Subject: enclosed five-axis CNC gantry router

We supply pattern shops and composite moulders, and want an enclosed five-axis CNC gantry router to sell under our own name. We expect to place 12 a year. Our customers cut foam, tooling board and laminates in two shifts, in heavy dust.

A mould 1.4 m wide, 3.6 m long and 1.1 m high must be worked on its top and four sides in one set-up, with undercuts 20° past level. Trimmed edges should hold ±0.3 mm. We need 10 kW and 24,000 rpm, tools of 5 kg and 1 kN at the tip. Customers own HSK F63 tools and want at least 20 ready in the machine. Rapid travel along and across the table is 40 m/min. The table carries 80 kN, spread. Panels are held by vacuum, and moulds by clamps for 12 mm T-slots to DIN 650.

The bay is 5.5 m wide, 9 m long and 5 m high, operator's console included; the electrical cabinet, vacuum pump and chiller stand outside it. The floor is plain concrete without a pit, and takes a 16 t machine. Work comes in at the front and needs 2.2 m by 2.7 m clear. At the rear are 380 V three-phase for 25 kW, air at 7 bar, 50 mm hoses at 0.8 bar below atmosphere and two 100 mm extraction ducts. Chips must stay inside, and nobody may reach a turning spindle (ISO 14119).

We aim at a build cost of €120,000. The builder is a general machinery firm with foundry, forging, sheet-metal, machining, moulding, printing and electronics suppliers within reach.

The designer's answer:

**What the mould asks of the travels**

1. **Travels.** The tool tip stands 310 mm from the tilt axis, so working both sides of the mould takes 1.4 + 0.62 = 2.02 m across and 4.22 m along. I give X 2.25 m and Y 5.0 m, which also reaches a tool rack behind the table. Z has 1.5 m. An upright tool lifts 1,310 mm over the table, and a level one comes down to 120 mm. The head tilts 120° each way, 30° past level.

**Fitting the stroke into a 9 m bay**

2. **The bridge moves, the table stands.** A 4.3 m table moving 4.2 m would sweep 8.5 m, leaving no room for walls and console. A portal on floor rails would fit, but would carry legs about 1.3 m taller. I put the Y rails 1,646 mm up on two fixed walls, 3.0 m apart. Work can then no longer enter from the sides.

**Keeping the tip still, 1.7 m below the beam**

3. **Closed bridge tube, 400 × 400 × 12.** With the tip at the table, 1 kN twists the beam with 1,720 N m. Each half takes 860 N m over 1.7 m, which moves the tip 0.045 mm. About 1.1 t of saddle, ram and head sags it 0.09 mm; a 250 × 8 tube has a sixth of the second moment and would sag nearly 0.6 mm. The two X rails are only 270 mm apart, so the same load puts 1,000 × 1,720 / 270 = 6.4 kN on each, shared by two size 45 blocks.

4. **Rails on the saddle, blocks on the ram.** Rails on the ram would shorten the overhang at full depth, but would dip into the dust. Here they end 1.79 m above the floor. The price is a constant 1,605 mm from the lowest blocks to the tip. The 280 × 280 × 8 ram tube bends about 0.06 mm under 1 kN.

**Moving it**

5. **Racks for X and Y.** A 40 mm screw with a 36 mm root, held at both ends over 5.5 m, whirls near 330 rpm. At 40 mm lead, 40 m/min needs 1,000 rpm. So Y uses module 3 racks with 20-tooth pinions, 200 mm a turn, and X takes the same drive, which saves a second set of parts. A 19.1 N m servo through 10:1 at 97% gives 19.1 × 10 × 0.97 / 0.0318 = 5.8 kN. X has one such drive for about 1.1 t, Y one on each wall for about 2.3 t. The peak of 14.5 kN puts 462 N m on a reducer good for 600. A jack screw sets each mesh.

6. **A balanced screw for Z.** The 32 × 10 screw and 11.5 N m servo give 6.5 kN, against a hanging weight of about 3.1 kN. Two 50/25 nitrogen cylinders at 10 bar lift 2 × 1,473 mm² × 1 MPa = 2.95 kN, so at that pressure the motor carries little at rest. The servo has a holding brake.

**A head that reaches beside the mould**

7. **One arm, two equal drives.** A fork would support the spindle on both sides, but needs a second bearing housing and widens the head. One reducer bearing can do it. For C, 1 kN at 0.61 m and the head's off-centre weight tilt it with about 630 N m of the 850 allowed. Both axes need 1,000 × 0.31 = 310 N m. A 3.6 N m motor through 120:1 at 78% gives 335 N m, 750 at peak. The drives are hollow, so the lines run through them.

**Holding panels and moulds on one table**

8. **Vacuum beams that carry the deck.** Four 120 × 120 × 6 tubes serve as both supports and manifolds, one valve to a row of three zones. Each takes 20 kN over 4.3 m; on 1.4 m spans that is 4.65 × 1,400² / 8 = 1.14 kN m, or 12 MPa. Twelve grooved plates lie between T-slot tracks. The machine skims its own table flat.

9. **Tools behind the table.** Two bars of 12 sprung forks, end to end, hold 24 tools under a lid opened by air.

**Letting work in and keeping people out**

10. **Roll-up curtain.** Swing leaves would sweep the aisle. Sliding leaves of 1.25 m would not hide behind 1.2 m of wall at each side. The curtain leaves 2.5 × 3.0 m clear. Two spring-locked bolts hold its bar until the spindle and axes stand still. Inside, escape knobs free it by hand.

11. **A roof of ten trays.** The 4.45 m walls cover the saddle, whose cylinders reach 4,385 mm. An open top would save cost, but fine dust would rise over the walls, and nobody should breathe laminate dust. So folded trays span the 4.74 m between the side rails, with sealant in their seams. Only 65 mm is free below them, so their 80 mm ribs stand upward. A tray weighs about 70 kg and sags about 5 mm under it. Whether the two extraction ducts keep the inside under suction has to be tested.

**Lines to a moving spindle**

12. Three energy chains lead to a plug on the ram. From there the lines hang free down the ram and twist with C. A loose turn in the arm leaves 0.88 m to take up A. The spindle plugs onto a dock, so it changes without opening the arm. Bellows cover the X and Y rails, and one pump oils blocks, nut and racks.

**Making twelve a year**

- Frames are sawn tube and laser-cut plate in S235, welded. Iron castings would need large patterns for 12 machines.
- Weldments are stress-relieved and straightened to 2 mm; 4 mm is then machined off each seat. Rails and racks push against shoulders left beside the seats.
- The head arm is sand-cast in A356. A solid block of its size weighs about 50 kg.
- Its cover is sintered nylon, which needs no mould.
- Enclosure panels and roof trays are folded 2 mm sheet, clamping tracks and door guides extrusions, table plates routed phenolic.
- Guides, racks, reducers, motors, ball screw, spindle, cylinders, chains and door safety parts are bought.

**Assembly**

1. Set base and walls on 36 levelling feet, bolt them together and add the front tie.
2. Fit Y rails and racks; bed the table plates and tracks; add the tool rack and the walls' inner skins.
3. Run on the Y blocks and carriages.
4. Build beam, saddle and ram aside, then lower them on as one.
5. Dowel the bridge, fit the Y drives and set their mesh.
6. Add stops, bellows, chains and head.
7. Stand the enclosure and lay its roof, then add door and console.
8. Lay cables, hoses and oil lines, test the stop circuit and skim the table.

For service, bellows peel off hook-and-loop tape, the zone valves unbolt so that the vacuum beams can be swept, and a rear cover opens to the terminal box.

**Check against the brief**

- Mould on five sides: met. Reach is 1.63 m across, about 4.0 m along before the spindle's tail meets the tool lid, and 1.31 m up. The lowest 0.12 m of the sides needs a tool tipped below level.
- Undercut: met from about 0.23 m above the table, missed below that. The head tilts 30° past level, but at 20° the tip stands 106 mm above the tilt axis, which comes no lower than 120 mm. A 0.2 m block under the mould would bring the limit to 0.03 m above its foot, and leave an upright tool 1.31 − 1.30 = 0.01 m over its top. That is with 120 mm of tool below the spindle, and more than 130 mm wouldn't clear: would that suit the buyer?
- ±0.3 mm: to be tested. Beam and ram give about 0.11 mm at 1 kN; guides and head add more. Encoders read the motors, so reducer wind-up goes unmeasured; its share at the trimming force has to be worked out, and may call for encoders on the outputs. Heat counts too: 3.6 m of steel grows 0.04 mm a degree.
- 1 kN and 5 kg: not shown for long cuts. A level 5 kg tool adds up to 15 N m to the 310, which leaves 10 N m, if the 78% holds. The motor's torque when warm in the closed arm must be worked out; it may have to grow.
- Spindle, HSK F63 and T-slots: met, with 10 kW, 24,000 rpm and 12 mm slots. Tools: met, 24.
- Rapids: met, 45 m/min on X and Y.
- Table load: met. About 10 kN on a foot, 155 mm beside its cross beam, puts 10,000 × 155 / 15,625 = 99 MPa in the 150 × 25 foot plate, of 225 allowed by yield at that thickness.
- Bay: met, 4.90 m wide, about 8.05 m long with console and its cable, 4.53 m high with the roof's ribs, which leaves 0.47 m above them.
- Mass: 15.5 t estimated, with 0.7 t of roof but without slats or dust covers, to be weighed with them; the floor takes 16 t, so slats and dust covers must be summed first against the 0.5 t left.
- Floor: met without a pit; the enclosure's posts are anchored.
- Doorway: met, 2.5 × 3.0 m. The front tie stops a truck's wheels 0.51 m inside, so long moulds need long forks.
- Power: not shown. Motors and 24 V supply are rated at about 24 kW together, and losses can take that past 25. The axes need their full share only in rapid moves, when the spindle isn't cutting; the highest draw has to be worked out, and capped by the drives.
- Air, vacuum and extraction connections: met, for 7 bar, four 50 mm hoses and two 100 mm ducts.
- Chips and guarding: missed with the fabric curtain; the rest, with the suction under the roof, is to be tested, and the locking circuit's performance level worked out for ISO 14119. A broken cutter can fly through cloth, so the door needs metal slats that pass an impact test, balanced and with a release inside that frees the roll from its braked drive, so that someone shut in can still lift them; roll, hood and motor grow.
- Two shifts in heavy dust: not shown. The X rack is oiled but uncovered, and so are the Z rails and screw; all need covers, which aren't in the model yet. The life of guides, screw and reducers is still to be calculated.
- €120,000: not costed. Welded frames, one arm and motor encoders serve it; roof, slats and dust covers add to it.

Trade-offs I accept: the lowest 190 mm of Z serves only a tilted head, so the control must limit it. At the top, a tool with 120 mm below the spindle swings at least 20 mm clear of the screw's lower bearing at any tilt; the control must limit the height or tilt of longer ones. Nitrogen pressure varies by 30 to 40% over the stroke, which leaves the Z motor up to about 1 kN at rest. X and Y have no holding brakes.

**Cutters through the door**

The model that follows still has the fabric curtain. The slats and dust covers hold up its release, and so does the buyer's answer on the block under the mould.

design.py (build123d, millimetres) builds the pieces and their assembly, and ends with product, the parts list, where each made piece names the folder of its shop programs. Its other words: bodies: what moves as one, the first standing still; joins: how the copies of a body hold; joints: a tree, each at 0 in the pose drawn; stops: copies that meet at the end of a range; couples: gears, screws, belts and cables; cables: drawn only; order: each copy with the way it comes from, and how far; show: about six seconds of the product at work; stands: false if it is held, hung or bolted down; mounted: what a wall, door or bench holds; slings: cloth or cord fast to two bodies; carries: the load of its use; yearly: how many are made in a year; spec: the ratings, loads, sizes and flows of such a product; drives: what moves each axis; tools: tool points with their payload. Part 1 of 6:

FILE: design.py
"""Enclosed five-axis CNC gantry router: bridge Y, saddle X, ram Z, one-arm head C and A."""
from contextlib import contextmanager
from math import cos, pi, radians, sin, tan

from build123d import *


RIGHT, LEFT, REAR, FRONT, UP, DOWN = (1, 0, 0), (-1, 0, 0), (0, 1, 0), (0, -1, 0), (0, 0, 1), (0, 0, -1)
SIDES = (-1, 1)
PITCH = {3: 0.5, 4: 0.7, 5: 0.8, 6: 1, 8: 1.25, 10: 1.5, 12: 1.75, 16: 2, 24: 3}  # ISO metric coarse
CLEAR = {3: 3.4, 4: 4.5, 5: 5.5, 6: 6.6, 8: 9, 10: 11, 12: 13.5, 16: 17.5}  # ISO 273 medium
SPANNER = {6: 10, 8: 13, 10: 16, 12: 18}  # ISO 272
WASHER = {6: (6.4, 1.6), 8: (8.4, 1.6), 12: (13, 2.5)}  # ISO 7089 bore and thickness
SMALL_BUSH, LARGE_BUSH, CLINCH_D = 14, 25, 6.4  # holes for grommets and M5 clinch nuts
PLATE_T, SEAT_STOCK, SEAT_CORNER = 25, 4, 12  # weldments are stress-relieved and straightened to 2 mm; then each seat is machined this deep
SEAT_T = PLATE_T - SEAT_STOCK
GRIND = 0.5
PIN_D, PIN_L = 8, 40  # ISO 2338 dowels, reamed through both pieces once they are aligned
LEAD_IN = 0.5
LONG_BEND = 6  # inside radius of long bends, which take a wide die

# Enclosure
WIDTH, LENGTH, HEIGHT = 4900, 7200, 4450
BAND_H, POST_W, SETBACK, SEAM, SHEET = 900, 330, 20, 2, 2
BAND_Z = HEIGHT - BAND_H
OPENING_W, OPENING_H = 2520, 3070
FLANK_W = (WIDTH - OPENING_W) / 2 - POST_W
POST_X, FLANK_X = (WIDTH - POST_W) / 2, (OPENING_W + FLANK_W) / 2
SIDE_PANEL_W, SIDE_PANELS = 1420, 5
PANEL_FLANGE, PANEL_RIB, PANEL_SCREW_X, POST_SCREW_X = 102, 48, 300, 40
FRAME, FRAME_WALL, TAPPED_WALL, FRAME_IN, STRIP_T = 60, 4, 6, 80, 10  # tube frame behind the panels
PANEL_H, PANEL_Z = BAND_Z - STRIP_T, (BAND_Z + STRIP_T) / 2
ROOF_RIB, ROOF_LIP, ROOF_END = 80, 20, (LENGTH - (SIDE_PANELS - 1) * SIDE_PANEL_W) / 2  # the end trays reach from the last side panels' middles to the end faces
END_RAIL_L, SIDE_RAIL_L, HEADER_L = 4800, 3420, 3020
END_POST_XS, SIDE_POST_YS = (-2100, -1480, 1480, 2100), (-3300, -2130, -710, 710, 2130, 3300)
CORNER_HOLES, CORNER_T, ANCHOR_Y = (125, 165), 5, 85
DUST_D, DUST_AT, HOSE_D, HOSE_Z, ENTRY, ENTRY_Z = 100, (1347, 433), 50, 100, (90, 130, 20), 350  # services through the rear wall
SERVICE_AT, SERVICE_WAY, SERVICE_LAP = (1750, 960), (540, 880), 25  # hatch before the terminal box and the valve block
WAIST_Z, SIDE_WAIST_L, REAR_WAIST_L, STUD, STUD_IN = 1500, 3530, 4400, 25, 40  # a rail that holds each panel beside its ribs
STUD_L = FRAME_IN - FRAME / 2 - SETBACK - SHEET
CONDUIT_AT = (-1400, 60)  # the console's conduit passes the front wall here
FRAME_EARTH, WALL_EARTH_Z = (30, 55), 450
LIGHT_L, LIGHT_W, LIGHT_ZS, LIGHT_HOLES = 1350, 36, (795, 2450), [(0, -600), (0, 600)]

# Roll-up door
DOOR_W, DOOR_H, GUIDE_W, GUIDE_D, GUIDE_SLOT, GUIDE_WALL = 2500, 3000, 110, 80, 50, 4
HOOD_Z, HOOD_H, HOOD_D = 3140, 250, 300
HOOD_L, GUIDE_L = DOOR_W + 2 * GUIDE_W, HOOD_Z + SHEET
GUIDE_SCREW_X, GUIDE_SCREW_ZS, GUIDE_LAND = 74, (-1300, -450, 450, 1300), 10
DOUBLER_W, DOUBLER_T, DOUBLER_Z, DOUBLER_L = 60, 10, 170, 3230
INTERLOCK_D, INTERLOCK_X, INTERLOCK_Z, INTERLOCK_IN = 18, 36, 50, 19  # M18x1 barrel sensor
LOCK_Z, LOCK_T, LOCK_NOSE, LOCK_BOLT, LOCK_STROKE, LOCK_EYE, LOCK_SCREW_XS = 88, 38, 20, 10, 12, 14, (64, 94)  # guard locks
EYE_Z, EYE, EYE_PITCH, EYE_LEAD = 800, (30, 32, 24), 44, 9  # light barrier across the doorway
BAR_L, BAR_D, BAR_H, BAR_WALL, EDGE_H = 2598, 40, 70, 2, 30
BAR_Z, GUIDE_STOP_H = DOOR_H + EDGE_H, EDGE_H + 5
CLOTH_T, BATTEN_W, BATTEN_T, BATTEN_PITCH = 1, 16, 4, 400  # strips that clamp the curtain to its roll and to the bar
CURTAIN_W, CURTAIN_Y = 2560, SETBACK - GUIDE_D / 2
ROLL_D, ROLL_WALL, ROLL_L, WOUND_R, DISC_T = 152, 4, 2580, 84, 8
DOOR_DROP, DOOR_FEED = BAR_Z - GUIDE_STOP_H, radians(WOUND_R)
ROLL_Y, ROLL_Z = CURTAIN_Y - WOUND_R, HOOD_Z + HOOD_H / 2
STUB_D, STUB_SEAT, STUB_IN, DOOR_KEY_Z, DOOR_KEY = 30, 25, 20, 145, (50, 8, 4)
DRIVE_STUB, IDLE_STUB = (185, -0.03), (54, 0.02)  # length and oversize of the seat
CHEEK_X, CHEEK_D, CHEEK_T, CHEEK_FLANGE, CHEEK_SCREW, CHEEK_PITCH = 1350, 294, 3, 40, 26, 160
DOOR_BOLTS = 70  # square of a UCF205 flange bearing
COVER_W, COVER_H, COVER_X, COVER_SCREW, COVER_PITCH = 228, 505, -1590, 30, 400
COVER_Z = HOOD_Z + HOOD_H - COVER_H / 2
DOOR_BOX, DOOR_BOX_X, DOOR_BOX_Z, DOOR_BOX_HOLES = (165, 240, 90), 1465, 890, (130, 200)
DOOR_BOX_LEADS = [(-35, -25), (-35, 25)]

# Console
CONSOLE_AT, CONSOLE_TURN, CONSOLE_TILT = (-1520, -470), 32, 30
CONSOLE_W, CONSOLE_H, CONSOLE_D, CONSOLE_FOOT = 480, 400, 90, (380, 480, 8)
COLUMN_W, COLUMN_D, COLUMN_WALL, COLUMN_L = 200, 120, 3, 770
LID_FLANGE, LID_SCREW, LID_PITCH = 28, 16, 300
DISPLAY_AT, DISPLAY, KEYS, STOP_AT = (-55, 70), (250, 200), (170, 110), (185, -115)
KEYS_AT = [(-130, -115, 0), (45, -115, 0), (150, 70, 90)]
HANDLE_L, HANDLE_Z, INLET_Z, PENDANT_X = 300, 35, 50, -200

# Side walls
FOOT_Z, FOOT_PLATE, FOOT_PITCH = 50, (600, 150, 25), 510
WALL_FACE, WALL_W, WALL_L, WALL_Y, WALL_T = 1500, 400, 6000, 3740, 10
WALL_X = WALL_FACE + SHEET + WALL_W / 2
SOLE_H, TOP_BEAM_H, WALL_POST_L, WALL_POST, BAY = 200, 300, 1045, (300, 200, 8), 1400
SOLE_Z = FOOT_Z + FOOT_PLATE[2]
SOLE_TOP = SOLE_Z + SOLE_H
TOP_BEAM_Z = SOLE_TOP + WALL_POST_L + TOP_BEAM_H / 2
BED_W, BED_L, BED_T = 350, WALL_L / 3, 30 - SEAT_STOCK  # three butted bars, as the mill's programs reach 2440
BED_Z = TOP_BEAM_Z + TOP_BEAM_H / 2 + BED_T
BRACE, BRACE_WALL, BRACE_ANGLE, GIRT, GIRT_WALL, GIRT_Z = 100, 5, 40, 50, 6, 760
END_T, STOP_BOLT_Z, TIE_BOLT_Z, END_BOLT_X, BOX_ZS, BOX_SCREW_X = 15, 1570, 200, 120, (600, 1100), 60
SKIN_L, SKIN_TOP, KNEE_Z, SLOPE_RUN, SKIN_LIP = 1500, 1700, 680, 330, 40
LAMP_Z, LAMP_L, LAMP_Y, LAMP_PITCH = 1390, 800, -250, 750
LAMP_SCREW_YS = sorted(s * (LAMP_Y + e * LAMP_PITCH / 2) for s in SIDES for e in SIDES)
SKIN_SCREW_YS, SKIN_SCREW_Z = (-625, 625), 1560
PORT_Y, PORT_RUN, PORT, GRILLE, GRILLE_HOLES = -440, 200, (180, 340), (260, 420), (220, 380)
BUFFER_D, BUFFER_L, BUFFER_STUD, STOP_T, SERVICE_Z = 63, 60, 15, 25, 1250

# Base and table
CROSS, CROSS_WALL, CROSS_YS, JOINT_T, JOINT_W, JOINT_BOLTS = 200, 8, (1300, 2700, 4100, 5500), SEAT_T, 340, (270, 80)
WALL_PAD_T = 30 - SEAT_STOCK
CROSS_L = 2 * (WALL_X - WALL_W / 2 - WALL_PAD_T - JOINT_T)
MANIFOLD, MANIFOLD_WALL, MANIFOLD_Y, MANIFOLD_L, CAP_T = 120, 6, 770, 4830, 12
CLEAN_OUT_D, VALVE_BOLTS, VALVE_FLANGE, VALVE_L = 80, 84, 10, 190  # DN50 zone valves
DECK_W, DECK_Y, DECK_L, DECK_T = 2100, 750, 4580, PLATE_T
DECK_TOP = SOLE_TOP + MANIFOLD + DECK_T
ZONE_W, ZONE_L, TABLE_Y, TABLE_T, TRACK_W, TRACK_FLOOR = 470, 1450, 2975, 30, 30, 10
GRID, GRID_LINES, GROOVE_W, GROOVE_DEPTH, VACUUM_D, PLUG_D = 85, (5, 17), 6, 5, 20, 40
TABLE_SCREWS, TABLE_SEAT, TABLE_SINK_D, TRACK_PITCH, CROSS_TRACK_PITCH = (3 * GRID, 15 * GRID), 18, 18, 145, 160
T_SLOT, T_ROOM, T_ROOM_H, NUT_ENTRY, SINK_D, SINK_WAY = 12, 20, 9, 25, 13.44, 14  # DIN 650 slot, and the seat of an ISO 10642 M6 head
SILL_W, SILL_Y, SILL_Z, SILL_TOP, SILL_SCREW_Y = 2160, 735, 150, 48, 767
TIE, TIE_Z = (200, 100, 6), 100
GUTTER_X, GUTTER_W, GUTTER_H = 1120, 130, 70
RACK_POST, RACK_POST_L, RACK_POST_X, RACK_BEAM_L, RACK_BEAM_H = 80, 325, 980, 2300, 60
MAGAZINE_Y, MAGAZINE_Z = CROSS_YS[-1], SOLE_TOP + RACK_POST_L + RACK_BEAM_H / 2
TOOL_PITCH, TOOL_PLACES, TOOL_REACH, NEST_T, NEST_X, NEST_PITCH, NEST_ROW = 85, 12, 85, 15, 520, 425, 20
FORK_T, GRIP_D, GRIP_W, GRIP_Z = 12, 56, 4, -18  # gripper groove of an HSK 63 flange
LID, LID_RISE, LID_LIP, LID_HINGE, LID_X, LID_SHAFT, LID_PIN_X = (2090, 240), 110, 50, 55, 1070, (20, 2170), 1060
LID_BRACKET_T, LID_EYE, LID_BOLTS, LID_FOOT_XS = 6, 32, 50, (30, 55)
SETTER_AT, SETTER_PITCH = (-220, 5260), 90

# Size 45 profile guides and module 3 rack drives
RAIL_W, RAIL_H, RAIL_PITCH, RAIL_SEAT = 45, 38, 105, 21
BLOCK_W, BLOCK_L, BLOCK_H, BLOCK_FLANGE, BLOCK_HOLES = 120, 140, 60, 15, (100, 80)
Y_RAIL_HOLES, X_RAIL_HOLES, Z_RAIL_HOLES = 57, 30, 21
Y_GAUGE, X_GAUGE, Z_GAUGE = 260, 270, 300
Y_BLOCK_PITCH, X_BLOCK_PITCH, Z_BLOCK_PITCH = 720, 600, 245
SLIDE_T, BLOCK_SINK_D, BLOCK_SEAT = PLATE_T - 2 * GRIND, 20, 11
PINION_LEAD, REDUCER_RATIO = 200, 10  # 20 teeth of 10 mm transverse pitch
PINION_R = PINION_LEAD / (2 * pi)
RACK_H, RACK_W, RACK_PITCH, RACK_PIN_PITCH, RACK_HOLE_X, RACK_SEAT = 29, 26, 125, 750, 17, 20
Y_RACK, X_RACK = (46, 4, 1500), (20, 2, 1250)  # screws of a run, its butted lengths and their pitch; each length has two dowels
RACK_X = 32  # pinion axis to the rack's pitch line
DRIVE_PLATE, DRIVE_BOLTS, DRIVE_SLOT, PINION_HOLE = (240, 190, 15), (200, 140), 6, 130
REDUCER_PILOT, REDUCER_PCD, REDUCER_FLANGE, REDUCER_SEAT, REDUCER_L = 140, 168, 14, 8, 150
REDUCER_BORE = REDUCER_PILOT + 0.2  # the bought pilot slips in; the jack screw sets the mesh
HUB_D, HUB_Z, HUB_PCD, HUB_PILOT, HUB_T = 100, -38, 85, 50, 12  # the reducer's output flange, to which the pinion is bolted
RACK_TOP = RACK_H - BLOCK_H - SLIDE_T - DRIVE_PLATE[2]
SERVO_L, JACK_X, JACK_BLOCK, JACK_PITCH = 230, -140, (20, 60, 20), 40
OILER, OILER_X, OILER_OFF, OILER_PITCH, OILER_FOOT = (24, 28, 54), 19.5, 100, 44, 4
SWITCH_H, SWITCH_PITCH, DOG, DOG_PITCH, Y_DOG_H, X_DOG_H, Z_DOG_H, DOG_OVER = 37, 26, (20, 45), 32, 20, 45, 62, 15

RAM_X, RAM_Y, HEAD_TURN = -50, 990, 45
Y_RANGE, X_TRAVEL, Z_RANGE = (-500, 4500), 2250, (-400, 1100)  # the lowest 190 of Z serve the tilted head; the control limits Z by tool and tilt
X_RANGE = (-X_TRAVEL / 2 - RAM_X, X_TRAVEL / 2 - RAM_X)

# Ram and saddle
RAM, RAM_WALL, RAM_Z, RAM_TOP, RAM_FOOT_T, RAM_CAP_T, RAM_ENTRY_Y = 280, 8, 1300, 3050, SEAT_T, 6, -63
JUNCTION_H, JUNCTION_HOLES = 45, (112, 100)
RAM_PLATE, RAM_PLATE_Z = (440, 650), 2510
STANDOFF, STANDOFF_L = (160, 160, 12), 620  # the level tool swings round 20 clear of the screw's bearing block
ROD_X, LUG_Z, LUG_T = 220, 1360, 15
HATCH, HATCH_Z, HATCH_HOLES, WINDOW = (130, 104), 1380, (114, 88), (96, 70)
BOARD, BOARD_HOLES, BOARD_T, SPACER_L = (84, 58), (74, 48), 1.6, 10
RISER_W, RISER_T = 60, 45 - SEAT_STOCK
SADDLE_W, SADDLE_Z, SADDLE_TOP, UPRIGHT = 720, 1780, 4020, (120, 150, 8)
SADDLE_H = SADDLE_TOP - SADDLE_Z
SADDLE_FRONT = RAM_Y + RAM / 2 + STANDOFF[1] + SEAT_T + BLOCK_H + RISER_T
SADDLE_BACK, SADDLE_SEAT = SADDLE_FRONT + PLATE_T, SADDLE_FRONT + SEAT_T
Z_RAIL_Z, OIL_WINDOW_Z = 2862, 2950
SCREW_OFF, SCREW_LEAD, SCREW_D, JOURNAL_D = 50, 10, 32, 25
SCREW_Y = SADDLE_FRONT - SCREW_OFF
PILLOW_W, PILLOW_R, PILLOW_EAR, PILLOW_H, PILLOW_BOLT_X, PILLOW_PIN_Z = 160, 42, 30, 50, 65, 41
PILLOW_REACH = SCREW_OFF + SEAT_STOCK
THRUST_D, THRUST_W, PILLOW_HOLE, CAP_PCD, CAP_THREAD = 52, 15, 44, 68, 14  # 7205 and 6205 bearings
THRUST_TOP = PILLOW_H + 0.1  # the pair stands proud, so that the cap clamps it
SEAT_FLOOR = THRUST_TOP - 2 * THRUST_W
TOP_PILLOW_Z, LOW_PILLOW_Z = 3870, 2206  # their faces toward the nut
NUT_Z, NUT_BLOCK_H, NUT_EAR, NUT_D, NUT_PCD, NUT_THREAD = 2720, 50, 35, 50, 65, 20  # DIN 69051 nut
NUT_OFF = BLOCK_H + RISER_T - SCREW_OFF
Z_DOG_X, Z_DOG_Z = 65, 2655
MOTOR_PLATE, Z_PILOT, Z_PCD = (360, 140, 20), 110, 145  # 130 servo flange
MOTOR_PLATE_Y = SCREW_OFF + PLATE_T - MOTOR_PLATE[1] / 2
MOTOR_PLATE_BOLTS = [(s * x, y) for x, y in ((Z_GAUGE / 2, SCREW_OFF - RISER_T / 2), (110, SCREW_OFF + PLATE_T / 2)) for s in SIDES]
MOTOR_PLATE_PINS = [(s * Z_GAUGE / 2, SCREW_OFF + PLATE_T / 2) for s in SIDES]
CYLINDER_Z, CYLINDER_L, CYLINDER_BOLTS, BRACKET_T = 2765, 1620, 62, 20
BOTTLE_Z, BOTTLE_HOLES = 3550, (200, 400)

# Bridge
PAD_W, PAD_T, PAD_L, RACK_PAD_L = 60, SEAT_T, X_RAIL_HOLES * RAIL_PITCH / 2, X_RACK[2]  # each seat is two butted bars, as the mill's programs reach 2440
RACK_PAD_RUN = (X_RACK[0] // 2, 1, RACK_PAD_L)
BEAM, BEAM_WALL, BEAM_Z, BEAM_L = 400, 12, 2170, 2 * WALL_X + WALL_W
BEAM_FRONT = SADDLE_SEAT + BLOCK_H + PAD_T
BEAM_Y, BEAM_TOP = BEAM_FRONT + BEAM / 2, BEAM_Z + BEAM / 2
RIB_T, RIB_XS, RIB_BOLTS, BEAM_CAP_T, PLUG_WELD, PLUG_WELD_PITCH = 12, (470, 1400), 260, 6, 11, 160
RIB_PLAY, BEAD_NOTCH = 5, (30, 5)  # room for the tolerance of an EN 10219 tube and for its seam
CARRIAGE_L, CARRIAGE_Y, Y_DRIVE_Y, Y_SWITCH_X = 880, 1740, 2020, -60
CARRIAGE_TOP = BED_Z + BLOCK_H + SLIDE_T
SHOE_T, SHOE_BOLTS, DOWEL_D, PEDESTAL = SEAT_T, (330, 300), 12, (250, 350, 10)
PEDESTAL_L = BEAM_Z - BEAM / 2 - CARRIAGE_TOP - SHOE_T
X_DRIVE_Y, SHELF_W, SHELF_D, GUSSET_X, GUSSET_T, X_SWITCH = 1620, 600, 305, 170, 12, (240, 1570)
SHELF_SEAT = BEAM_TOP + PAD_T + BLOCK_H + SLIDE_T
SHELF_Z, SHELF_TOP = SHELF_SEAT - SEAT_T, SHELF_SEAT + SEAT_STOCK
STRIKER_X, STRIKER, STRIKER_L, X_STOP, X_STOP_BOLTS, X_BUFFER_Z = 130, 60, 70, (90, 100, 65), (50, 60), 34
X_STOP_X = X_TRAVEL / 2 + STRIKER_X + STRIKER / 2 + 10 + BUFFER_L
PLEATS, PLEAT_DEPTH, BELLOWS_WRAP = 72, 20, 20
Y_PLEATS, Y_PLEAT_DEPTH, Y_BELLOWS, STOW_L, STOW_T = 96, 33, (322, 116), 255, 3  # inside of the Y bellows, which stow past the wall's ends
Y_BELLOWS_TOP = Y_BELLOWS[1] + Y_PLEAT_DEPTH + 6
PUMP_X, PUMP_HOLES = 1250, (150, 120)

# Energy chains as width, height and bend radius, with their trays
CHAIN, Z_CHAIN, CHAIN_END, CHAIN_SCREWS = (180, 50, 150), (90, 40, 88), 60, 30
TRAY_W, TRAY_H, TRAY_T = 200, 45, 3
Y_TRAY_X, Y_TRAY_Y, Y_TRAY_Z, Y_TRAY_L = 2022, 3900, 1450, 2800
TRAY_ARM_L, TRAY_ARM_W, TRAY_ARM_T, TRAY_ARM_DROP, TRAY_ARM_PITCH = 220, 80, 6, 90, 1100
Y_LOOP, Y_CHAIN_END, Y_ANCHOR = 1600, 2000, 6650
X_TRAY_Y, X_TRAY, X_TRAY_SCREWS = 1840, (-1300, 1700), (-1200, -300, 600, 1500)
X_LOOP, X_CHAIN_END, X_ANCHOR = -500, 280, 1650
Z_LOOP, Z_ANCHOR, Z_TRAY, Z_TRAY_T, DUCT, DUCT_L, DUCT_Y, DUCT_Z = 2780, 4000, (550, 1300), 6, (50, 100, 3), 1100, 350, 2880
BRACKET_FOOT, BRACKET_HOLE, BRACKET_SHEET = 80, 60, 4
Y_BRACKET_H = Y_TRAY_Z + TRAY_T + CHAIN[1] / 2 + 2 * CHAIN[2] - CARRIAGE_TOP
X_BRACKET_H = BEAM_TOP + TRAY_T + CHAIN[1] / 2 + 2 * CHAIN[2] - SHELF_TOP

# Rotary drive of C and A, from the reducer's mounting face toward the encoder
WAVE_RATIO, WAVE_D, WAVE_PILOT, WAVE_PCD, WAVE_WALL, WAVE_T = 120, 170, 140, 158, 16, 20
OUTPUT_D, OUTPUT_Z, OUTPUT_PCD, SPIGOT = 120, -22, 100, 3
HOUSING_D, HOUSING_FLANGE, HOUSING_TOP, HOUSING_HOLE, STATOR_D, STATOR_TOP = 116, 8, 79, 54, 104, 55
STATOR_L, WINDING_L, WINDING_ROOM, TAIL_Z = 24, 7, 98, 69
TAIL_BEARING = (45, 58, 7)  # 6809
SHAFT_BORE, SHAFT_PILOT, SHAFT_FLANGE, SHAFT_FLANGE_T, SHAFT_PCD, ROTOR_SEAT, BRAKE_SEAT, SHAFT_TOP = 38, 42, 61, 4, 54, 47, 44, 109
BRAKE_TOP, BRAKE_PCD, BRAKE_FLATS, ENCODER_PCD = 101, 92, 42, 76
LEAD_D, LEAD_Z, SOCKET_X, SOCKET_TOP = 12, 62, 73, 100
GRUB_Z = BRAKE_TOP + 4
LINER_D, LINER_BORE, LINER_TOP = 35, 32, 110

# Head
COLLAR_D, COLLAR_H, COLLAR_ROOM, COLLAR_SPIGOT, COLLAR_SPIGOT_H, COLLAR_PCD, COLLAR_SEAT = 250, 50, 176, 190, 5, 220, 35
C_DRIVE_Z = RAM_Z - COLLAR_H + WAVE_WALL
A_Z, NOSE, TOOL_L = 970, 190, 120
ARM_TOP = C_DRIVE_Z + OUTPUT_Z + SPIGOT - A_Z
ARM_R, ARM_IN, ARM_OUT, ARM_RIM, ARM_CORNER, ARM_CROWN, ARM_TAPER, DRAFT = 102, 80, 175, 11, 26, 8, 2.5, 1.5
NECK_R, NECK_T, NECK_SLOPE, NECK_SEAT, NECK_PAD_X = 68, 56, 2, 49, -50
WAY_D, WAY_DROP, WELL_D, WELL_DEPTH, SEAT_D, SEAT_SINK = 34, 32, 50, 48, 172, 2
SLACK_R, SLACK_X, SLACK_LEAD = 58, -176, 36  # loose turn of the spindle's lines
ARM_COVER_D, ARM_COVER_WALL, ARM_COVER_SEAT = 92, 3, 8
SPINDLE, SPINDLE_TAIL = 120, 200
CARRIER_L, CARRIER_BASE, CARRIER_CHEEK, CARRIER_REACH, CARRIER_SEAT = 150, 17, 12, 50, 7
CARRIER_SCREWS = [(x, z) for x in (-44, -22) for z in (-55, 55)]
DOCK_D, DOCK_SINK, DOCK_H, DOCK_PITCH = 76, 6, 14, 60  # plug-in plate for all of the spindle's lines


# Patterns and places

def at(x=0, y=0, z=0, up=UP, along=None):
    """A place whose own z points along up and whose own x points along along."""
    return Location(Plane((x, y, z), x_dir=along or (REAR if abs(up[0]) == 1 else RIGHT), z_dir=up))


def row(count, pitch, middle=0):
    return [middle + (k - (count - 1) / 2) * pitch for k in range(count)]


def corners(w, h, x=0, y=0):
    return [(u, v) for u in row(2, w, x) for v in row(2, h, y)]


def bolt_circle(d, count, start=0):
    return [(d / 2 * cos(radians(start + 360 * k / count)), d / 2 * sin(radians(start + 360 * k / count))) for k in range(count)]


def on(z, points):
    return [(x, y, z) for x, y in points]


def rack_holes(run, x):
    """Where the screws and the dowels of a run of rack stand."""
    screws, *lengths = run
    return [(x, y) for y in row(screws, RACK_PITCH)], [(x, y) for middle in row(*lengths) for y in row(2, RACK_PIN_PITCH, middle)]


def on_bed(points, k):
    """Those of a wall's points that lie on its first, middle or last bar: k is -1, 0 or 1."""
    return [(x, y - k * BED_L) for x, y in points if abs(y - k * BED_L) < BED_L / 2]


def arm_half(z, inset):
    """Half the width of the head's arm, z above the A axis."""
    return (ARM_R - inset - z * sin(radians(ARM_TAPER))) / cos(radians(ARM_TAPER))


LINTEL_SCREW_XS = [x for m in row(2, OPENING_W / 2) for x in row(2, 2 * PANEL_SCREW_X, m)]
FLANK_SCREW_XS = row(2, 2 * PANEL_SCREW_X, FLANK_X) + row(2, 2 * POST_SCREW_X, POST_X)
END_SCREW_XS = sorted(LINTEL_SCREW_XS + [s * x for s in SIDES for x in FLANK_SCREW_XS])
SIDE_SCREW_YS = [y for m in row(SIDE_PANELS, SIDE_PANEL_W) for y in row(2, 2 * PANEL_SCREW_X, m)]
SIDE_STUD_YS = [y for m in row(SIDE_PANELS, SIDE_PANEL_W) for y in row(2, SIDE_PANEL_W - 2 * STUD_IN, m)]
REAR_STUD_XS = [x for s in SIDES for w, m in ((OPENING_W / 2, OPENING_W / 4), (FLANK_W, FLANK_X)) for x in row(2, w - 2 * STUD_IN, s * m)]
SERVICE_SCREWS = [(x, y) for x in row(2, SERVICE_WAY[0] + SERVICE_LAP) for y in row(3, SERVICE_WAY[1] / 2)]
BATTEN_XS = row(7, BATTEN_PITCH)
TRAY_ARM_YS = [y for m in row(2, Y_TRAY_L, Y_TRAY_Y) for y in row(3, TRAY_ARM_PITCH, m)]
Y_DOG_YS = [CARRIAGE_Y + end + e * DOG_OVER for e, end in zip(SIDES, Y_RANGE)]
X_DOG_XS = row(2, X_TRAVEL + 2 * DOG_OVER, X_SWITCH[0])
TRAY_ARM_HOLES = [(y, -TRAY_ARM_DROP / 3) for y in row(2, TRAY_ARM_W / 2)]
Z_SWITCHES = [(Z_DOG_X, Z_DOG_Z + end + e * DOG_OVER) for e, end in zip(SIDES, Z_RANGE)]
STOP_SCREWS, X_STOP_SCREWS = corners(2 * END_BOLT_X, 80, 0, -40), corners(*X_STOP_BOLTS, X_STOP[0] / 2)
RAM_RIB_ZS = row(2, 2 * Z_BLOCK_PITCH, RAM_PLATE_Z)
GUIDE_ZS, CHEEK_ZS = [GUIDE_L / 2 + z for z in GUIDE_SCREW_ZS], row(2, CHEEK_PITCH, ROLL_Z)
REDUCER_SCREWS, HUB_SCREWS = bolt_circle(REDUCER_PCD, 12, 15), bolt_circle(HUB_PCD, 8)
NUT_SCREWS = [p for k, p in enumerate(bolt_circle(NUT_PCD, 8)) if k % 4 != 2]  # DIN 69051 hole pattern 1: two threes, 45 degrees apart
WAVE_SCREWS, OUTPUT_SCREWS = bolt_circle(WAVE_PCD, 12, 15), bolt_circle(OUTPUT_PCD, 12)
NECK_SCREWS = OUTPUT_SCREWS[:6] + OUTPUT_SCREWS[7:]  # the cable way takes the twelfth place
ZONES = [(x, y) for x in row(4, ZONE_W) for y in row(3, ZONE_L, TABLE_Y)]
PLUG_YS = row(4, 4 * GRID)
CROSS_TRACKS = [(x, y) for x in row(4, ZONE_W) for y in row(4, ZONE_L, TABLE_Y)]
LONG_TRACK_HOLES, CROSS_TRACK_HOLES = row(30, TRACK_PITCH), row(3, CROSS_TRACK_PITCH)
TRACK_SCREWS = [(x, TABLE_Y + v) for x in row(3, ZONE_W) for v in LONG_TRACK_HOLES] + [(x + u, y) for x, y in CROSS_TRACKS for u in CROSS_TRACK_HOLES]
SILL_SCREWS = [(x, SILL_SCREW_Y) for x in row(5, ZONE_W)]
SETTER_SCREWS = [(x, SETTER_AT[1]) for x in row(2, SETTER_PITCH, SETTER_AT[0])]
Y_RAIL_SCREWS = [(x, y) for x in row(2, Y_GAUGE) for y in row(Y_RAIL_HOLES, RAIL_PITCH)]
Y_RACK_SCREWS, Y_RACK_PINS = rack_holes(Y_RACK, RACK_X + RACK_HOLE_X)
Y_DOG_SCREWS = [(x, y - WALL_Y) for y in Y_DOG_YS for x in row(2, DOG_PITCH, Y_SWITCH_X)]
Y_BLOCKS = corners(Y_GAUGE, Y_BLOCK_PITCH)
X_BLOCKS = corners(X_BLOCK_PITCH, X_GAUGE, 0, BEAM_Z)
Z_BLOCKS = [(x, z) for x in row(2, Z_GAUGE) for z in row(3, Z_BLOCK_PITCH, RAM_PLATE_Z)]
Y_BLOCK_SCREWS = [p for x, y in Y_BLOCKS for p in corners(*BLOCK_HOLES, x, y)]
X_BLOCK_SCREWS = [p for x, z in X_BLOCKS for p in corners(*BLOCK_HOLES[::-1], x, z)]
UPRIGHT_WAYS = [p for z in row(2, X_GAUGE, BEAM_Z - SADDLE_Z) for p in corners(*BLOCK_HOLES[::-1], 0, z)]
SHOE_PINS = [(x, 0) for x in row(2, SHOE_BOLTS[0])]
NUT_PINS = [(s * PILLOW_BOLT_X, NUT_Z - NUT_BLOCK_H + PILLOW_PIN_Z - RAM_PLATE_Z) for s in SIDES]
PILLOW_PINS = [(s * PILLOW_BOLT_X, z) for s in SIDES for z in (LOW_PILLOW_Z - PILLOW_PIN_Z, TOP_PILLOW_Z + PILLOW_PIN_Z)]
# Seats across a bar, from and to: the metal left beside them is the shoulder that a rail or rack is pushed against
BED_SEATS = [(-(Y_GAUGE + RAIL_W) / 2, RACK_X + RACK_W), ((Y_GAUGE - RAIL_W) / 2, (Y_GAUGE + PAD_W) / 2)]
RAIL_SEATS, RACK_SEATS = [(-RAIL_W / 2, PAD_W)], [(-PAD_W, RACK_W - RACK_HOLE_X)]
# Seats in a plate, as width, height, corner and middle; the upper X blocks and the thrust block bear on an edge of theirs
X_BLOCK_SEATS = [(SADDLE_W + 40, BLOCK_W + 4, SEAT_CORNER, 0, z) for z in (BEAM_Z - X_GAUGE / 2, BEAM_Z + X_GAUGE / 2 - 2)]
PILLOW_SEATS = [(PILLOW_W + 30, h, SEAT_CORNER, 0, z) for h, z in ((PILLOW_H + 6, LOW_PILLOW_Z - PILLOW_H / 2), (180, TOP_PILLOW_Z + 90))]
DRIVE_SEAT = (DRIVE_PLATE[1] + 20, SHELF_D, SEAT_CORNER, 0, SHELF_D / 2 + 15)
Y_BRACKET_HOLES = [(Y_TRAY_X - CHAIN[0] / 2 - BRACKET_HOLE - WALL_X, y - CARRIAGE_Y) for y in row(2, CHAIN_SCREWS, Y_CHAIN_END - CHAIN_END / 2)]
X_BRACKET_HOLES = [(x, X_TRAY_Y - CHAIN[0] / 2 - BRACKET_HOLE) for x in row(2, CHAIN_SCREWS, X_CHAIN_END - CHAIN_END / 2)]
Z_CHAIN_X = SADDLE_W / 2 - Z_CHAIN[1] / 2 - 2 * Z_CHAIN[2]
Z_LINK_X, Z_LINK_ZS = 100, row(2, CHAIN_SCREWS, RAM_TOP - CHAIN_END / 2)
ARM_COVER_SCREWS = [(0, ARM_RIM / 2 - ARM_R)] + [(s * arm_half(z, ARM_RIM / 2), z) for s in SIDES for z in (10, 120, 230)]


# Features that many pieces share

def block(x0, x1, y0, y1, z0, z1, mode=Mode.ADD):
    with Locations(((x0 + x1) / 2, (y0 + y1) / 2, (z0 + z1) / 2)):
        Box(abs(x1 - x0), abs(y1 - y0), abs(z1 - z0), mode=mode)


def boss(d, z0, z1, mode=Mode.ADD, place=Pos()):
    with Locations(place * Pos(0, 0, (z0 + z1) / 2)):
        Cylinder(d / 2, abs(z1 - z0), mode=mode)


def holes(d, depth, mouths, face=UP):
    """Holes that start at mouths, on a face that looks along face."""
    with Locations(*[at(*m, up=face) for m in mouths]):
        Cylinder(d / 2, depth, align=(Align.CENTER, Align.CENTER, Align.MAX), mode=Mode.SUBTRACT)


def blind_taps(d, depth, mouths, face=UP):
    """Blind threads, with the core hole three pitches deeper."""
    holes(d, depth, mouths, face)
    holes(round(d - PITCH[d], 1), depth + 3 * PITCH[d], mouths, face)


def rectangle(w, h, r=0, x=0, y=0):
    with BuildSketch(mode=Mode.PRIVATE) as sketch:
        with Locations((x, y)):
            RectangleRounded(w, h, r) if r else Rectangle(w, h)
    return sketch.sketch


def outline(points, r=0):
    turning = sum(a[0] * b[1] - b[0] * a[1] for a, b in zip(points, points[1:] + points[:1]))
    with BuildSketch(mode=Mode.PRIVATE) as sketch:
        Polygon(*(points if turning > 0 else points[::-1]), align=None)
        if r:
            fillet(sketch.vertices(), r)
    return sketch.sketch


def hexagon(across_flats):
    return outline(bolt_circle(across_flats / cos(radians(30)), 6))


def octagon(w, cut):
    with BuildSketch(mode=Mode.PRIVATE) as sketch:
        Rectangle(w, w)
        chamfer(sketch.vertices(), cut)
    return sketch.sketch


def slots(length, width, centres, turn=0):
    with BuildSketch(mode=Mode.PRIVATE) as sketch:
        with Locations(*centres):
            SlotOverall(length, width, rotation=turn)
    return sketch.sketch


def box_section(w, h, wall):
    """Cold-formed hollow section, EN 10219."""
    with BuildSketch(mode=Mode.PRIVATE) as sketch:
        RectangleRounded(w, h, 2 * wall)
        RectangleRounded(w - 2 * wall, h - 2 * wall, wall, mode=Mode.SUBTRACT)
    return sketch.sketch


def folded_section(points, t, r=None):
    """Sheet on the left of a line through points, bent at an inside radius of r, or else t."""
    r = r or t
    line = [Vector(*p) for p in points]
    lefts = [(b - a).normalized().rotate(Axis.Z, 90) for a, b in zip(line, line[1:])]
    other = [p + (a + b) * (t / (1 + a.dot(b))) for p, a, b in zip(line, lefts[:1] + lefts, lefts + lefts[-1:])]
    with BuildSketch(mode=Mode.PRIVATE) as sketch:
        add(outline([(p.X, p.Y) for p in line + other[::-1]]))
        for k in range(1, len(line) - 1):
            inner, outer = (other[k], line[k]) if lefts[k - 1].cross(lefts[k]).Z > 0 else (line[k], other[k])
            fillet(sketch.vertices().sort_by_distance(inner)[0], r)
            fillet(sketch.vertices().sort_by_distance(outer)[0], r + t)
    return sketch.sketch


def half_section(points):
    """A profile of (radius, z) points, to revolve about z."""
    return Plane.XZ * outline(points)


def seated_bar(w, length, t, seats, y=0):
    """A flat bar along y, cut down to t at its seats."""
    extrude(rectangle(w, length, y=y), t + SEAT_STOCK)
    for x0, x1 in seats:
        block(x0, x1, y - length / 2, y + length / 2, t, t + SEAT_STOCK, Mode.SUBTRACT)


def tube_rib(bore, corner, way):
    """A rib that slides loosely into a square tube, with a notch for the seam in each side."""
    w = bore - RIB_PLAY
    extrude(octagon(w, corner), RIB_T)
    Hole(way / 2)
    with PolarLocations(w / 2, 4):
        Box(2 * BEAD_NOTCH[1], BEAD_NOTCH[0], 2 * RIB_T, mode=Mode.SUBTRACT)


def pan(w, h, t, flanges, r=None, mitred=False):
    """A sheet of w x h outside, folded up at its +x, +y, -x and -y edges; the y flanges may be mitred."""
    bend = t + (r or t)
    extrude(rectangle(w - 2 * bend, h - 2 * bend), t)
    for k, height in enumerate(flanges):
        reach, half = (w / 2, h / 2 - bend) if k % 2 == 0 else (h / 2, w / 2 - bend)
        cut = height - 2 * bend if mitred and k % 2 else 0
        turn = Rot(0, 0, 90 * k)
        root = turn * Plane.YZ.offset(reach - bend).location * rectangle(2 * half, t, y=t / 2)
        revolve(root, Axis((reach - bend, 0, bend), FRONT).located(turn), 90)
        edge = [(half, bend), (half, 2 * bend), (half - cut, height)] if cut else [(half, bend), (half, height)]
        extrude(turn * Plane.YZ.offset(reach - t).location * outline(edge + [(-u, v) for u, v in edge[::-1]]), t)


def panel(w, h, setback, screw_xs):
    """An enclosure pan: ribs at its sides, screw flanges above and below."""
    pan(w - SEAM, h, SHEET, [PANEL_RIB - setback, PANEL_FLANGE - setback] * 2, LONG_BEND, mitred=True)
    holes(CLEAR[8], h, [(x, h / 2, FRAME_IN - setback) for x in screw_xs], REAR)


# Enclosure

def make_frame_post():
    with BuildPart() as part:
        extrude(box_section(FRAME, FRAME, FRAME_WALL), HEIGHT - SHEET - STRIP_T)
    return part.part


def make_post_plate():
    with BuildPart() as part:
        extrude(rectangle(100, 150, 5, y=75 - FRAME / 2), STRIP_T)
        holes(CLEAR[12], STRIP_T, [(0, ANCHOR_Y, STRIP_T)])  # for the site's M12 floor anchor
        holes(6, STRIP_T, [(*FRAME_EARTH, STRIP_T)])
    return part.part


def make_end_rail():
    with BuildPart() as part:
        extrude(Plane.YZ * box_section(FRAME, FRAME, TAPPED_WALL), END_RAIL_L / 2, both=True)
        holes(6, TAPPED_WALL, [(x, 0, FRAME / 2) for x in END_SCREW_XS])
        holes(6, TAPPED_WALL, [(s * (WIDTH / 2 - FRAME_IN - u), 0, -FRAME / 2) for s in SIDES for u in CORNER_HOLES], DOWN)
    return part.part


def make_side_rail():
    with BuildPart() as part:
        extrude(Plane.YZ * box_section(FRAME, FRAME, TAPPED_WALL), SIDE_RAIL_L)
        holes(6, TAPPED_WALL, [(x, 0, FRAME / 2) for x in SIDE_SCREW_YS if x > 0])
        holes(6, TAPPED_WALL, [(LENGTH / 2 - FRAME_IN - u, 0, -FRAME / 2) for u in CORNER_HOLES], DOWN)
    return part.part


def make_side_waist_rail():
    with BuildPart() as part:
        extrude(Plane.YZ * box_section(FRAME, FRAME, FRAME_WALL), SIDE_WAIST_L)
    return part.part


def make_rear_waist_rail():
    with BuildPart() as part:
        extrude(Plane.YZ * box_section(FRAME, FRAME, FRAME_WALL), REAR_WAIST_L / 2, both=True)
    return part.part


def make_panel_stud():
    with BuildPart() as part:
        extrude(rectangle(STUD, STUD), STUD_L)
        blind_taps(6, 12, [(0, 0, STUD_L)])
    return part.part


def make_door_header():
    with BuildPart() as part:
        extrude(Plane.YZ * box_section(FRAME, FRAME, TAPPED_WALL), HEADER_L / 2, both=True)
        holes(6, TAPPED_WALL, [(x, 0, -FRAME / 2) for x in LINTEL_SCREW_XS], DOWN)
    return part.part


def make_side_strip():
    with BuildPart() as part:
        extrude(rectangle(SIDE_RAIL_L, FRAME, x=SIDE_RAIL_L / 2), STRIP_T)
        holes(6, STRIP_T, [(x, 0, STRIP_T) for x in SIDE_SCREW_YS if x > 0])
    return part.part


def make_rear_strip():
    with BuildPart() as part:
        extrude(rectangle(END_RAIL_L, FRAME), STRIP_T)
        holes(6, STRIP_T, [(x, 0, STRIP_T) for x in END_SCREW_XS])
    return part.part


def make_front_strip():
    with BuildPart() as part:
        length = (END_RAIL_L - OPENING_W) / 2
        extrude(rectangle(length, FRAME, x=length / 2), STRIP_T)
        holes(6, STRIP_T, [(x - OPENING_W / 2, 0, STRIP_T) for x in FLANK_SCREW_XS])
    return part.part


def make_corner_plate():
    with BuildPart() as part:
        half, leg = FRAME / 2 - 5, CORNER_HOLES[1] + 15
        extrude(outline([(-half, -half), (leg, -half), (leg, half), (half, leg), (-half, leg)], 5), CORNER_T)
        holes(CLEAR[6], CORNER_T, [p for u in CORNER_HOLES for p in ((u, 0, CORNER_T), (0, u, CORNER_T))])
    return part.part


def make_front_post():
    with BuildPart() as part:
        panel(POST_W, PANEL_H, 0, row(2, 2 * POST_SCREW_X))
        holes(CLEAR[4], SHEET, [(x, y + z - PANEL_Z, SHEET) for z in LIGHT_ZS for x, y in LIGHT_HOLES])
        holes(SMALL_BUSH, SHEET, [(0, z - PANEL_Z, SHEET) for z in LIGHT_ZS])  # leads of the light strips
    return part.part


def make_rear_post():
    with BuildPart() as part:
        panel(POST_W, PANEL_H, 0, row(2, 2 * POST_SCREW_X))
    return part.part


def door_holes(side):
    """Holes of a front panel for the door's guide, cheek, light barrier and lock; the panel's x runs to the left."""
    jamb = FLANK_X - DOOR_W / 2
    for d, zs in ((CLEAR[6], GUIDE_ZS), (CLEAR[5], CHEEK_ZS), (EYE_LEAD + 2, [EYE_Z])):
        holes(d, SHEET, [(side * (jamb - GUIDE_SCREW_X), z - PANEL_Z, SHEET) for z in zs])
    for d, xs in ((CLEAR[6], LOCK_SCREW_XS), (LOCK_NOSE + 1, [INTERLOCK_X])):
        holes(d, SHEET, [(side * (jamb - x), LOCK_Z - PANEL_Z, SHEET) for x in xs])


def make_left_front_panel():
    with BuildPart() as part:
        panel(FLANK_W, PANEL_H, SETBACK, row(2, 2 * PANEL_SCREW_X))
        door_holes(-1)
        holes(CLEAR[5], SHEET, [(-FLANK_X - COVER_X - COVER_SCREW, z - PANEL_Z, SHEET) for z in row(2, COVER_PITCH, COVER_Z)])
        holes(LARGE_BUSH, SHEET, [(CHEEK_X + 60 - FLANK_X, DOOR_H - PANEL_Z, SHEET)])  # lead of the door motor
        holes(LARGE_BUSH, SHEET, [(-FLANK_X - CONDUIT_AT[0], CONDUIT_AT[1] - PANEL_Z, SHEET)])
    return part.part


def make_right_front_panel():
    with BuildPart() as part:
        panel(FLANK_W, PANEL_H, SETBACK, row(2, 2 * PANEL_SCREW_X))
        door_holes(1)
        holes(CLEAR[6], SHEET, on(SHEET, corners(*DOOR_BOX_HOLES, FLANK_X - DOOR_BOX_X, DOOR_BOX_Z - PANEL_Z)))
        holes(LARGE_BUSH, SHEET, [(FLANK_X - DOOR_BOX_X - x, DOOR_BOX_Z + z - PANEL_Z, SHEET) for x, z in DOOR_BOX_LEADS])
        holes(INTERLOCK_D + 1, SHEET, [(FLANK_X - DOOR_W / 2 - INTERLOCK_X, INTERLOCK_Z - PANEL_Z, SHEET)])
    return part.part


def union_screws(d):
    return corners(d + 20, d + 20)


def union(d):
    """A flanged spigot through the rear wall, for a hose of bore d on each side."""
    extrude(rectangle(d + 40, d + 40, 8), 6)
    boss(d, -32, 40)
    Hole(d / 2 - 2)
    holes(6, 6, on(6, union_screws(d)))


def union_holes(d, x, z):
    holes(d + 2, SHEET, [(x, z - PANEL_Z, SHEET)])
    holes(CLEAR[6], SHEET, [(x + u, z + v - PANEL_Z, SHEET) for u, v in union_screws(d)])


def stud_holes(w):
    holes(CLEAR[8], SHEET, [(x, WAIST_Z - PANEL_Z, SHEET) for x in row(2, w - 2 * STUD_IN)])


def make_duct_union():
    with BuildPart() as part:
        union(DUST_D)
    return part.part


def make_hose_union():
    with BuildPart() as part:
        union(HOSE_D)
    return part.part


def make_left_rear_panel():
    with BuildPart() as part:
        panel(FLANK_W, PANEL_H, SETBACK, row(2, 2 * PANEL_SCREW_X))
        stud_holes(FLANK_W)
        union_holes(DUST_D, FLANK_X - DUST_AT[0], DUST_AT[1])
    return part.part


def make_right_rear_panel():
    with BuildPart() as part:
        panel(FLANK_W, PANEL_H, SETBACK, row(2, 2 * PANEL_SCREW_X))
        stud_holes(FLANK_W)
        union_holes(DUST_D, DUST_AT[0] - FLANK_X, DUST_AT[1])
        extrude(rectangle(*ENTRY, y=ENTRY_Z - PANEL_Z), SHEET, mode=Mode.SUBTRACT)
        x, y = SERVICE_AT[0] - FLANK_X, SERVICE_AT[1] - PANEL_Z
        extrude(rectangle(*SERVICE_WAY, 20, x, y), SHEET, mode=Mode.SUBTRACT)
        holes(CLINCH_D, SHEET, [(x + u, y + v, SHEET) for u, v in SERVICE_SCREWS])
    return part.part


def make_service_cover():
    with BuildPart() as part:
        extrude(rectangle(SERVICE_WAY[0] + 2 * SERVICE_LAP, SERVICE_WAY[1] + 2 * SERVICE_LAP, 12), SHEET)
        holes(CLEAR[5], SHEET, on(SHEET, SERVICE_SCREWS))
    return part.part


def make_rear_panel():
    with BuildPart() as part:
        panel(OPENING_W / 2, PANEL_H, SETBACK, row(2, 2 * PANEL_SCREW_X))
        stud_holes(OPENING_W / 2)
        for x in row(2, ZONE_W):
            union_holes(HOSE_D, x, HOSE_Z)
    return part.part


def make_side_panel():
    with BuildPart() as part:
        panel(SIDE_PANEL_W, PANEL_H, SETBACK, row(2, 2 * PANEL_SCREW_X))
        stud_holes(SIDE_PANEL_W)
    return part.part


def make_lintel():
    with BuildPart() as part:
        panel(OPENING_W, BAND_Z - OPENING_H, SETBACK, LINTEL_SCREW_XS)
    return part.part


def make_end_band():
    with BuildPart() as part:
        panel(WIDTH, BAND_H, 0, END_SCREW_XS)
    return part.part


def make_side_band():
    with BuildPart() as part:
        panel(SIDE_PANEL_W, BAND_H, 0, row(2, 2 * PANEL_SCREW_X))
    return part.part


def roof_tray(reach):
    """A tray across the enclosure, from the middle of a side panel to y = reach; its ribs stand upward, clear of the saddle."""
    a, b = SEAM / 2, reach - SEAM / 2  # sealant fills the seams
    section = folded_section([(a + ROOF_LIP, ROOF_RIB), (a, ROOF_RIB), (a, 0), (b, 0), (b, ROOF_RIB), (b - ROOF_LIP, ROOF_RIB)], SHEET, LONG_BEND)
    extrude(Plane.YZ * section, WIDTH / 2, both=True)
    holes(CLEAR[8], SHEET, [(s * (WIDTH / 2 - FRAME_IN), PANEL_SCREW_X, SHEET) for s in SIDES])


def make_roof_tray():
    with BuildPart() as part:
        roof_tray(SIDE_PANEL_W / 2)
    return part.part


def make_roof_end_tray():
    with BuildPart() as part:
        roof_tray(ROOF_END)
        holes(CLEAR[8], SHEET, [(x, ROOF_END - FRAME_IN, SHEET) for x in END_SCREW_XS])
    return part.part


def make_light_strip():
    with BuildPart() as part:
        extrude(rectangle(LIGHT_W, LIGHT_L, 8), 14)
        fillet(part.edges().group_by(Axis.Z)[-1], 5)
        holes(4, 9, on(0, LIGHT_HOLES), DOWN)
        holes(SMALL_BUSH + 2, 7, [(0, 0, 0)], DOWN)
    return part.part


# Door

def guide_profile():
    """Outline and voids of the extruded door guide."""
    half, slot, w = GUIDE_D / 2, BAR_D / 2 + 0.5, GUIDE_WALL
    rim = [(0, -half), (GUIDE_W, -half), (GUIDE_W, half), (0, half), (0, slot), (GUIDE_SLOT, slot), (GUIDE_SLOT, -slot), (0, -slot)]
    rooms = [(GUIDE_SLOT + w, GUIDE_W - w, w - half, half - GUIDE_LAND), (w, GUIDE_SLOT, slot + w, half - w), (w, GUIDE_SLOT, w - half, -slot - w)]
    return rim, [[(a, c), (b, c), (b, d), (a, d)] for a, b, c, d in rooms]


def make_door_guide():
    with BuildPart() as part:
        rim, voids = guide_profile()
        extrude(outline(rim), GUIDE_L / 2, both=True)
        for void in voids:
            extrude(outline(void), GUIDE_L / 2, both=True, mode=Mode.SUBTRACT)
        holes(6, GUIDE_LAND, [(GUIDE_SCREW_X, GUIDE_D / 2, z) for z in GUIDE_SCREW_ZS], REAR)
        holes(INTERLOCK_D, GUIDE_D / 2, [(INTERLOCK_X, GUIDE_D / 2, z) for z in row(2, GUIDE_L - 2 * INTERLOCK_Z)], REAR)
        for z in row(2, GUIDE_L - 2 * LOCK_Z):
            holes(LOCK_NOSE, GUIDE_D / 2, [(INTERLOCK_X, GUIDE_D / 2, z)], REAR)
            holes(6, GUIDE_LAND, [(x, GUIDE_D / 2, z) for x in LOCK_SCREW_XS], REAR)
        for z in row(2, GUIDE_L - 2 * EYE_Z):
            holes(EYE_LEAD, GUIDE_D, [(GUIDE_SCREW_X, GUIDE_D / 2, z)], REAR)
            holes(4, GUIDE_WALL, [(GUIDE_SCREW_X, -GUIDE_D / 2, v) for v in row(2, EYE_PITCH, z)], FRONT)
    return part.part


def make_door_doubler():
    with BuildPart() as part:
        extrude(rectangle(DOUBLER_W, DOUBLER_T, y=DOUBLER_T / 2), DOUBLER_L)  # ties the cheek to the guide behind the panel
        for d, zs in ((CLEAR[6], GUIDE_ZS), (CLEAR[5], CHEEK_ZS), (EYE_LEAD, [EYE_Z])):
            holes(d, DOUBLER_T, [(0, 0, z - DOUBLER_Z) for z in zs], FRONT)
    return part.part


def make_door_switch():
    with BuildPart() as part:
        boss(INTERLOCK_D, -INTERLOCK_IN, 40)
    return part.part


def make_switch_nut():
    with BuildPart() as part:
        extrude(hexagon(24), 4)
        Hole(INTERLOCK_D / 2)
    return part.part


def make_guard_lock():
    with BuildPart() as part:
        extrude(rectangle(84, 36, 4, x=26), LOCK_T)
        boss(LOCK_NOSE - 0.2, -SHEET - INTERLOCK_IN, 0)
        Hole(LOCK_BOLT / 2 + 0.05)
        boss(20.1, 18 - LOCK_STROKE, 30, Mode.SUBTRACT)
        holes(CLEAR[6], LOCK_T, [(x - INTERLOCK_X, 0, LOCK_T) for x in LOCK_SCREW_XS])
    return part.part


def make_lock_plunger():
    with BuildPart() as part:
        knob = LOCK_T + LOCK_STROKE + 6
        boss(LOCK_BOLT, -SHEET - INTERLOCK_IN, knob)
        chamfer(part.edges().group_by(Axis.Z)[0], 2)
        boss(20, 18, 30)
        boss(30, knob, knob + 12)  # escape knob, pulled from inside
    return part.part

def make_photocell():
    with BuildPart() as part:
        extrude(rectangle(EYE[0], EYE_PITCH + 12, 4), 3)
        extrude(rectangle(*EYE[:2], 3), EYE[2])
        boss(14, 0, 2, place=at(-EYE[0] / 2, 0, 14, LEFT))  # lens
        holes(CLEAR[4], 3, [(0, y, 3) for y in row(2, EYE_PITCH)])
    return part.part


def make_guide_stop():
    with BuildPart() as part:
        extrude(rectangle(GUIDE_SLOT, BAR_D, x=GUIDE_SLOT / 2), GUIDE_STOP_H)  # the bottom bar lands on it
    return part.part


def make_door_cheek():
    with BuildPart() as part:
        height, axle = HOOD_H - 2 * SHEET, ROLL_Y - SETBACK + CHEEK_D / 2
        pan(CHEEK_D, height, CHEEK_T, [CHEEK_FLANGE] * 4)
        holes(36, CHEEK_T, [(axle, 0, CHEEK_T)])
        holes(CLEAR[10], CHEEK_T, on(CHEEK_T, corners(DOOR_BOLTS, DOOR_BOLTS, axle)))
        holes(CLINCH_D, CHEEK_T, [(CHEEK_D / 2, y, CHEEK_SCREW) for y in row(2, CHEEK_PITCH)], RIGHT)
        holes(CLINCH_D, height, [(x, height / 2, CHEEK_SCREW) for x in row(2, CHEEK_PITCH)], REAR)
    return part.part


def make_door_hood():
    with BuildPart() as part:
        extrude(Plane.YZ * folded_section([(0, HOOD_H), (-HOOD_D, HOOD_H), (-HOOD_D, 0), (60 - HOOD_D, 0)], SHEET, LONG_BEND), HOOD_L / 2, both=True)
        holes(CLEAR[5], SHEET, on(HOOD_H, corners(2 * (CHEEK_X - CHEEK_SCREW), CHEEK_PITCH, 0, -CHEEK_D / 2)))
    return part.part


def make_drive_cover():
    with BuildPart() as part:
        pan(HOOD_D, COVER_H, SHEET, [50, COVER_W, COVER_W, COVER_W])
        holes(CLINCH_D, SHEET, [(HOOD_D / 2, y, COVER_SCREW) for y in row(2, COVER_PITCH)], RIGHT)
    return part.part


def make_cover_side():
    with BuildPart() as part:
        extrude(rectangle(HOOD_D - 3 * SHEET, COVER_H - HOOD_H - SHEET, 2), SHEET)
    return part.part


def make_roll_tube():
    with BuildPart() as part:
        boss(ROLL_D, -ROLL_L / 2, ROLL_L / 2)
        Hole(ROLL_D / 2 - ROLL_WALL)
        holes(6, 2 * ROLL_WALL, [(-ROLL_D / 2, 0, z) for z in BATTEN_XS], LEFT)
    return part.part


def make_roll_disc():
    with BuildPart() as part:
        boss(ROLL_D - 2 * ROLL_WALL - 0.4, 0, DISC_T)
        holes(STUB_D + 0.2, DISC_T, [(0, 0, DISC_T)])
        holes(14, DISC_T, on(DISC_T, bolt_circle(90, 2)))  # vents
    return part.part


def stub_profile(length, over):
    r = (STUB_SEAT + over) / 2
    return [(0, length), (r - 1, length), (r, length - 1), (r, 20), (STUB_D / 2, 20), (STUB_D / 2, -STUB_IN), (0, -STUB_IN)]


def make_drive_stub():
    with BuildPart() as part:
        revolve(half_section(stub_profile(*DRIVE_STUB)))
        extrude(Plane.YZ.offset(STUB_SEAT / 2 - DOOR_KEY[2]) * slots(*DOOR_KEY[:2], [(0, DOOR_KEY_Z)], 90), 5, mode=Mode.SUBTRACT)  # DIN 6885 keyway
    return part.part


def make_idle_stub():
    with BuildPart() as part:
        revolve(half_section(stub_profile(*IDLE_STUB)))
    return part.part


def make_door_key():
    with BuildPart() as part:
        extrude(Plane.YZ.offset(STUB_SEAT / 2 - DOOR_KEY[2]) * slots(*DOOR_KEY[:2], [(0, 0)], 90), 7)
    return part.part


def make_door_bearing():
    with BuildPart() as part:
        extrude(rectangle(95, 95, 12), 14)
        boss(68, 14, 30)
        Hole(17.05)
        holes(12, 14, on(14, corners(DOOR_BOLTS, DOOR_BOLTS)))  # plain holes for M10 bolts, UCF205
    return part.part


def make_door_bearing_ring():
    with BuildPart() as part:
        boss(34, 3, 37)
        Hole(STUB_SEAT / 2)
    return part.part


def make_door_motor():
    with BuildPart() as part:
        extrude(rectangle(95, 95, 12), 40)
        extrude(Plane.XY.offset(40) * rectangle(125, 140, 20), 90)
        boss(130, 70, 340, place=at(0, 0, 85, REAR))
        Hole(20.05)
        boss(86, 69.9, 100.1, Mode.SUBTRACT)
        holes(10, 18, on(0, corners(DOOR_BOLTS, DOOR_BOLTS)), DOWN)
    return part.part


def make_door_motor_hub():
    with BuildPart() as part:
        boss(40, 2, 130)
        boss(85, 70, 100)
        Hole(STUB_SEAT / 2)
        block(0, STUB_SEAT / 2 + 3.3, -4, 4, 2, 130, Mode.SUBTRACT)
    return part.part


def make_curtain_roll():
    with BuildPart() as part:
        boss(2 * WOUND_R, -CURTAIN_W / 2, CURTAIN_W / 2)
        Hole(ROLL_D / 2)
        block(-WOUND_R, -ROLL_D / 2 - CLOTH_T, -BATTEN_W / 2, BATTEN_W / 2, -CURTAIN_W / 2, CURTAIN_W / 2, Mode.SUBTRACT)  # the turns over the strip are left out
        holes(CLEAR[6], WOUND_R / 2, [(-WOUND_R, 0, z) for z in BATTEN_XS], LEFT)
    return part.part


def make_curtain():
    with BuildPart() as part:
        block(-CURTAIN_W / 2, CURTAIN_W / 2, 0, CLOTH_T, CLOTH_T, ROLL_Z - BAR_Z - BAR_H + 10)
    return part.part
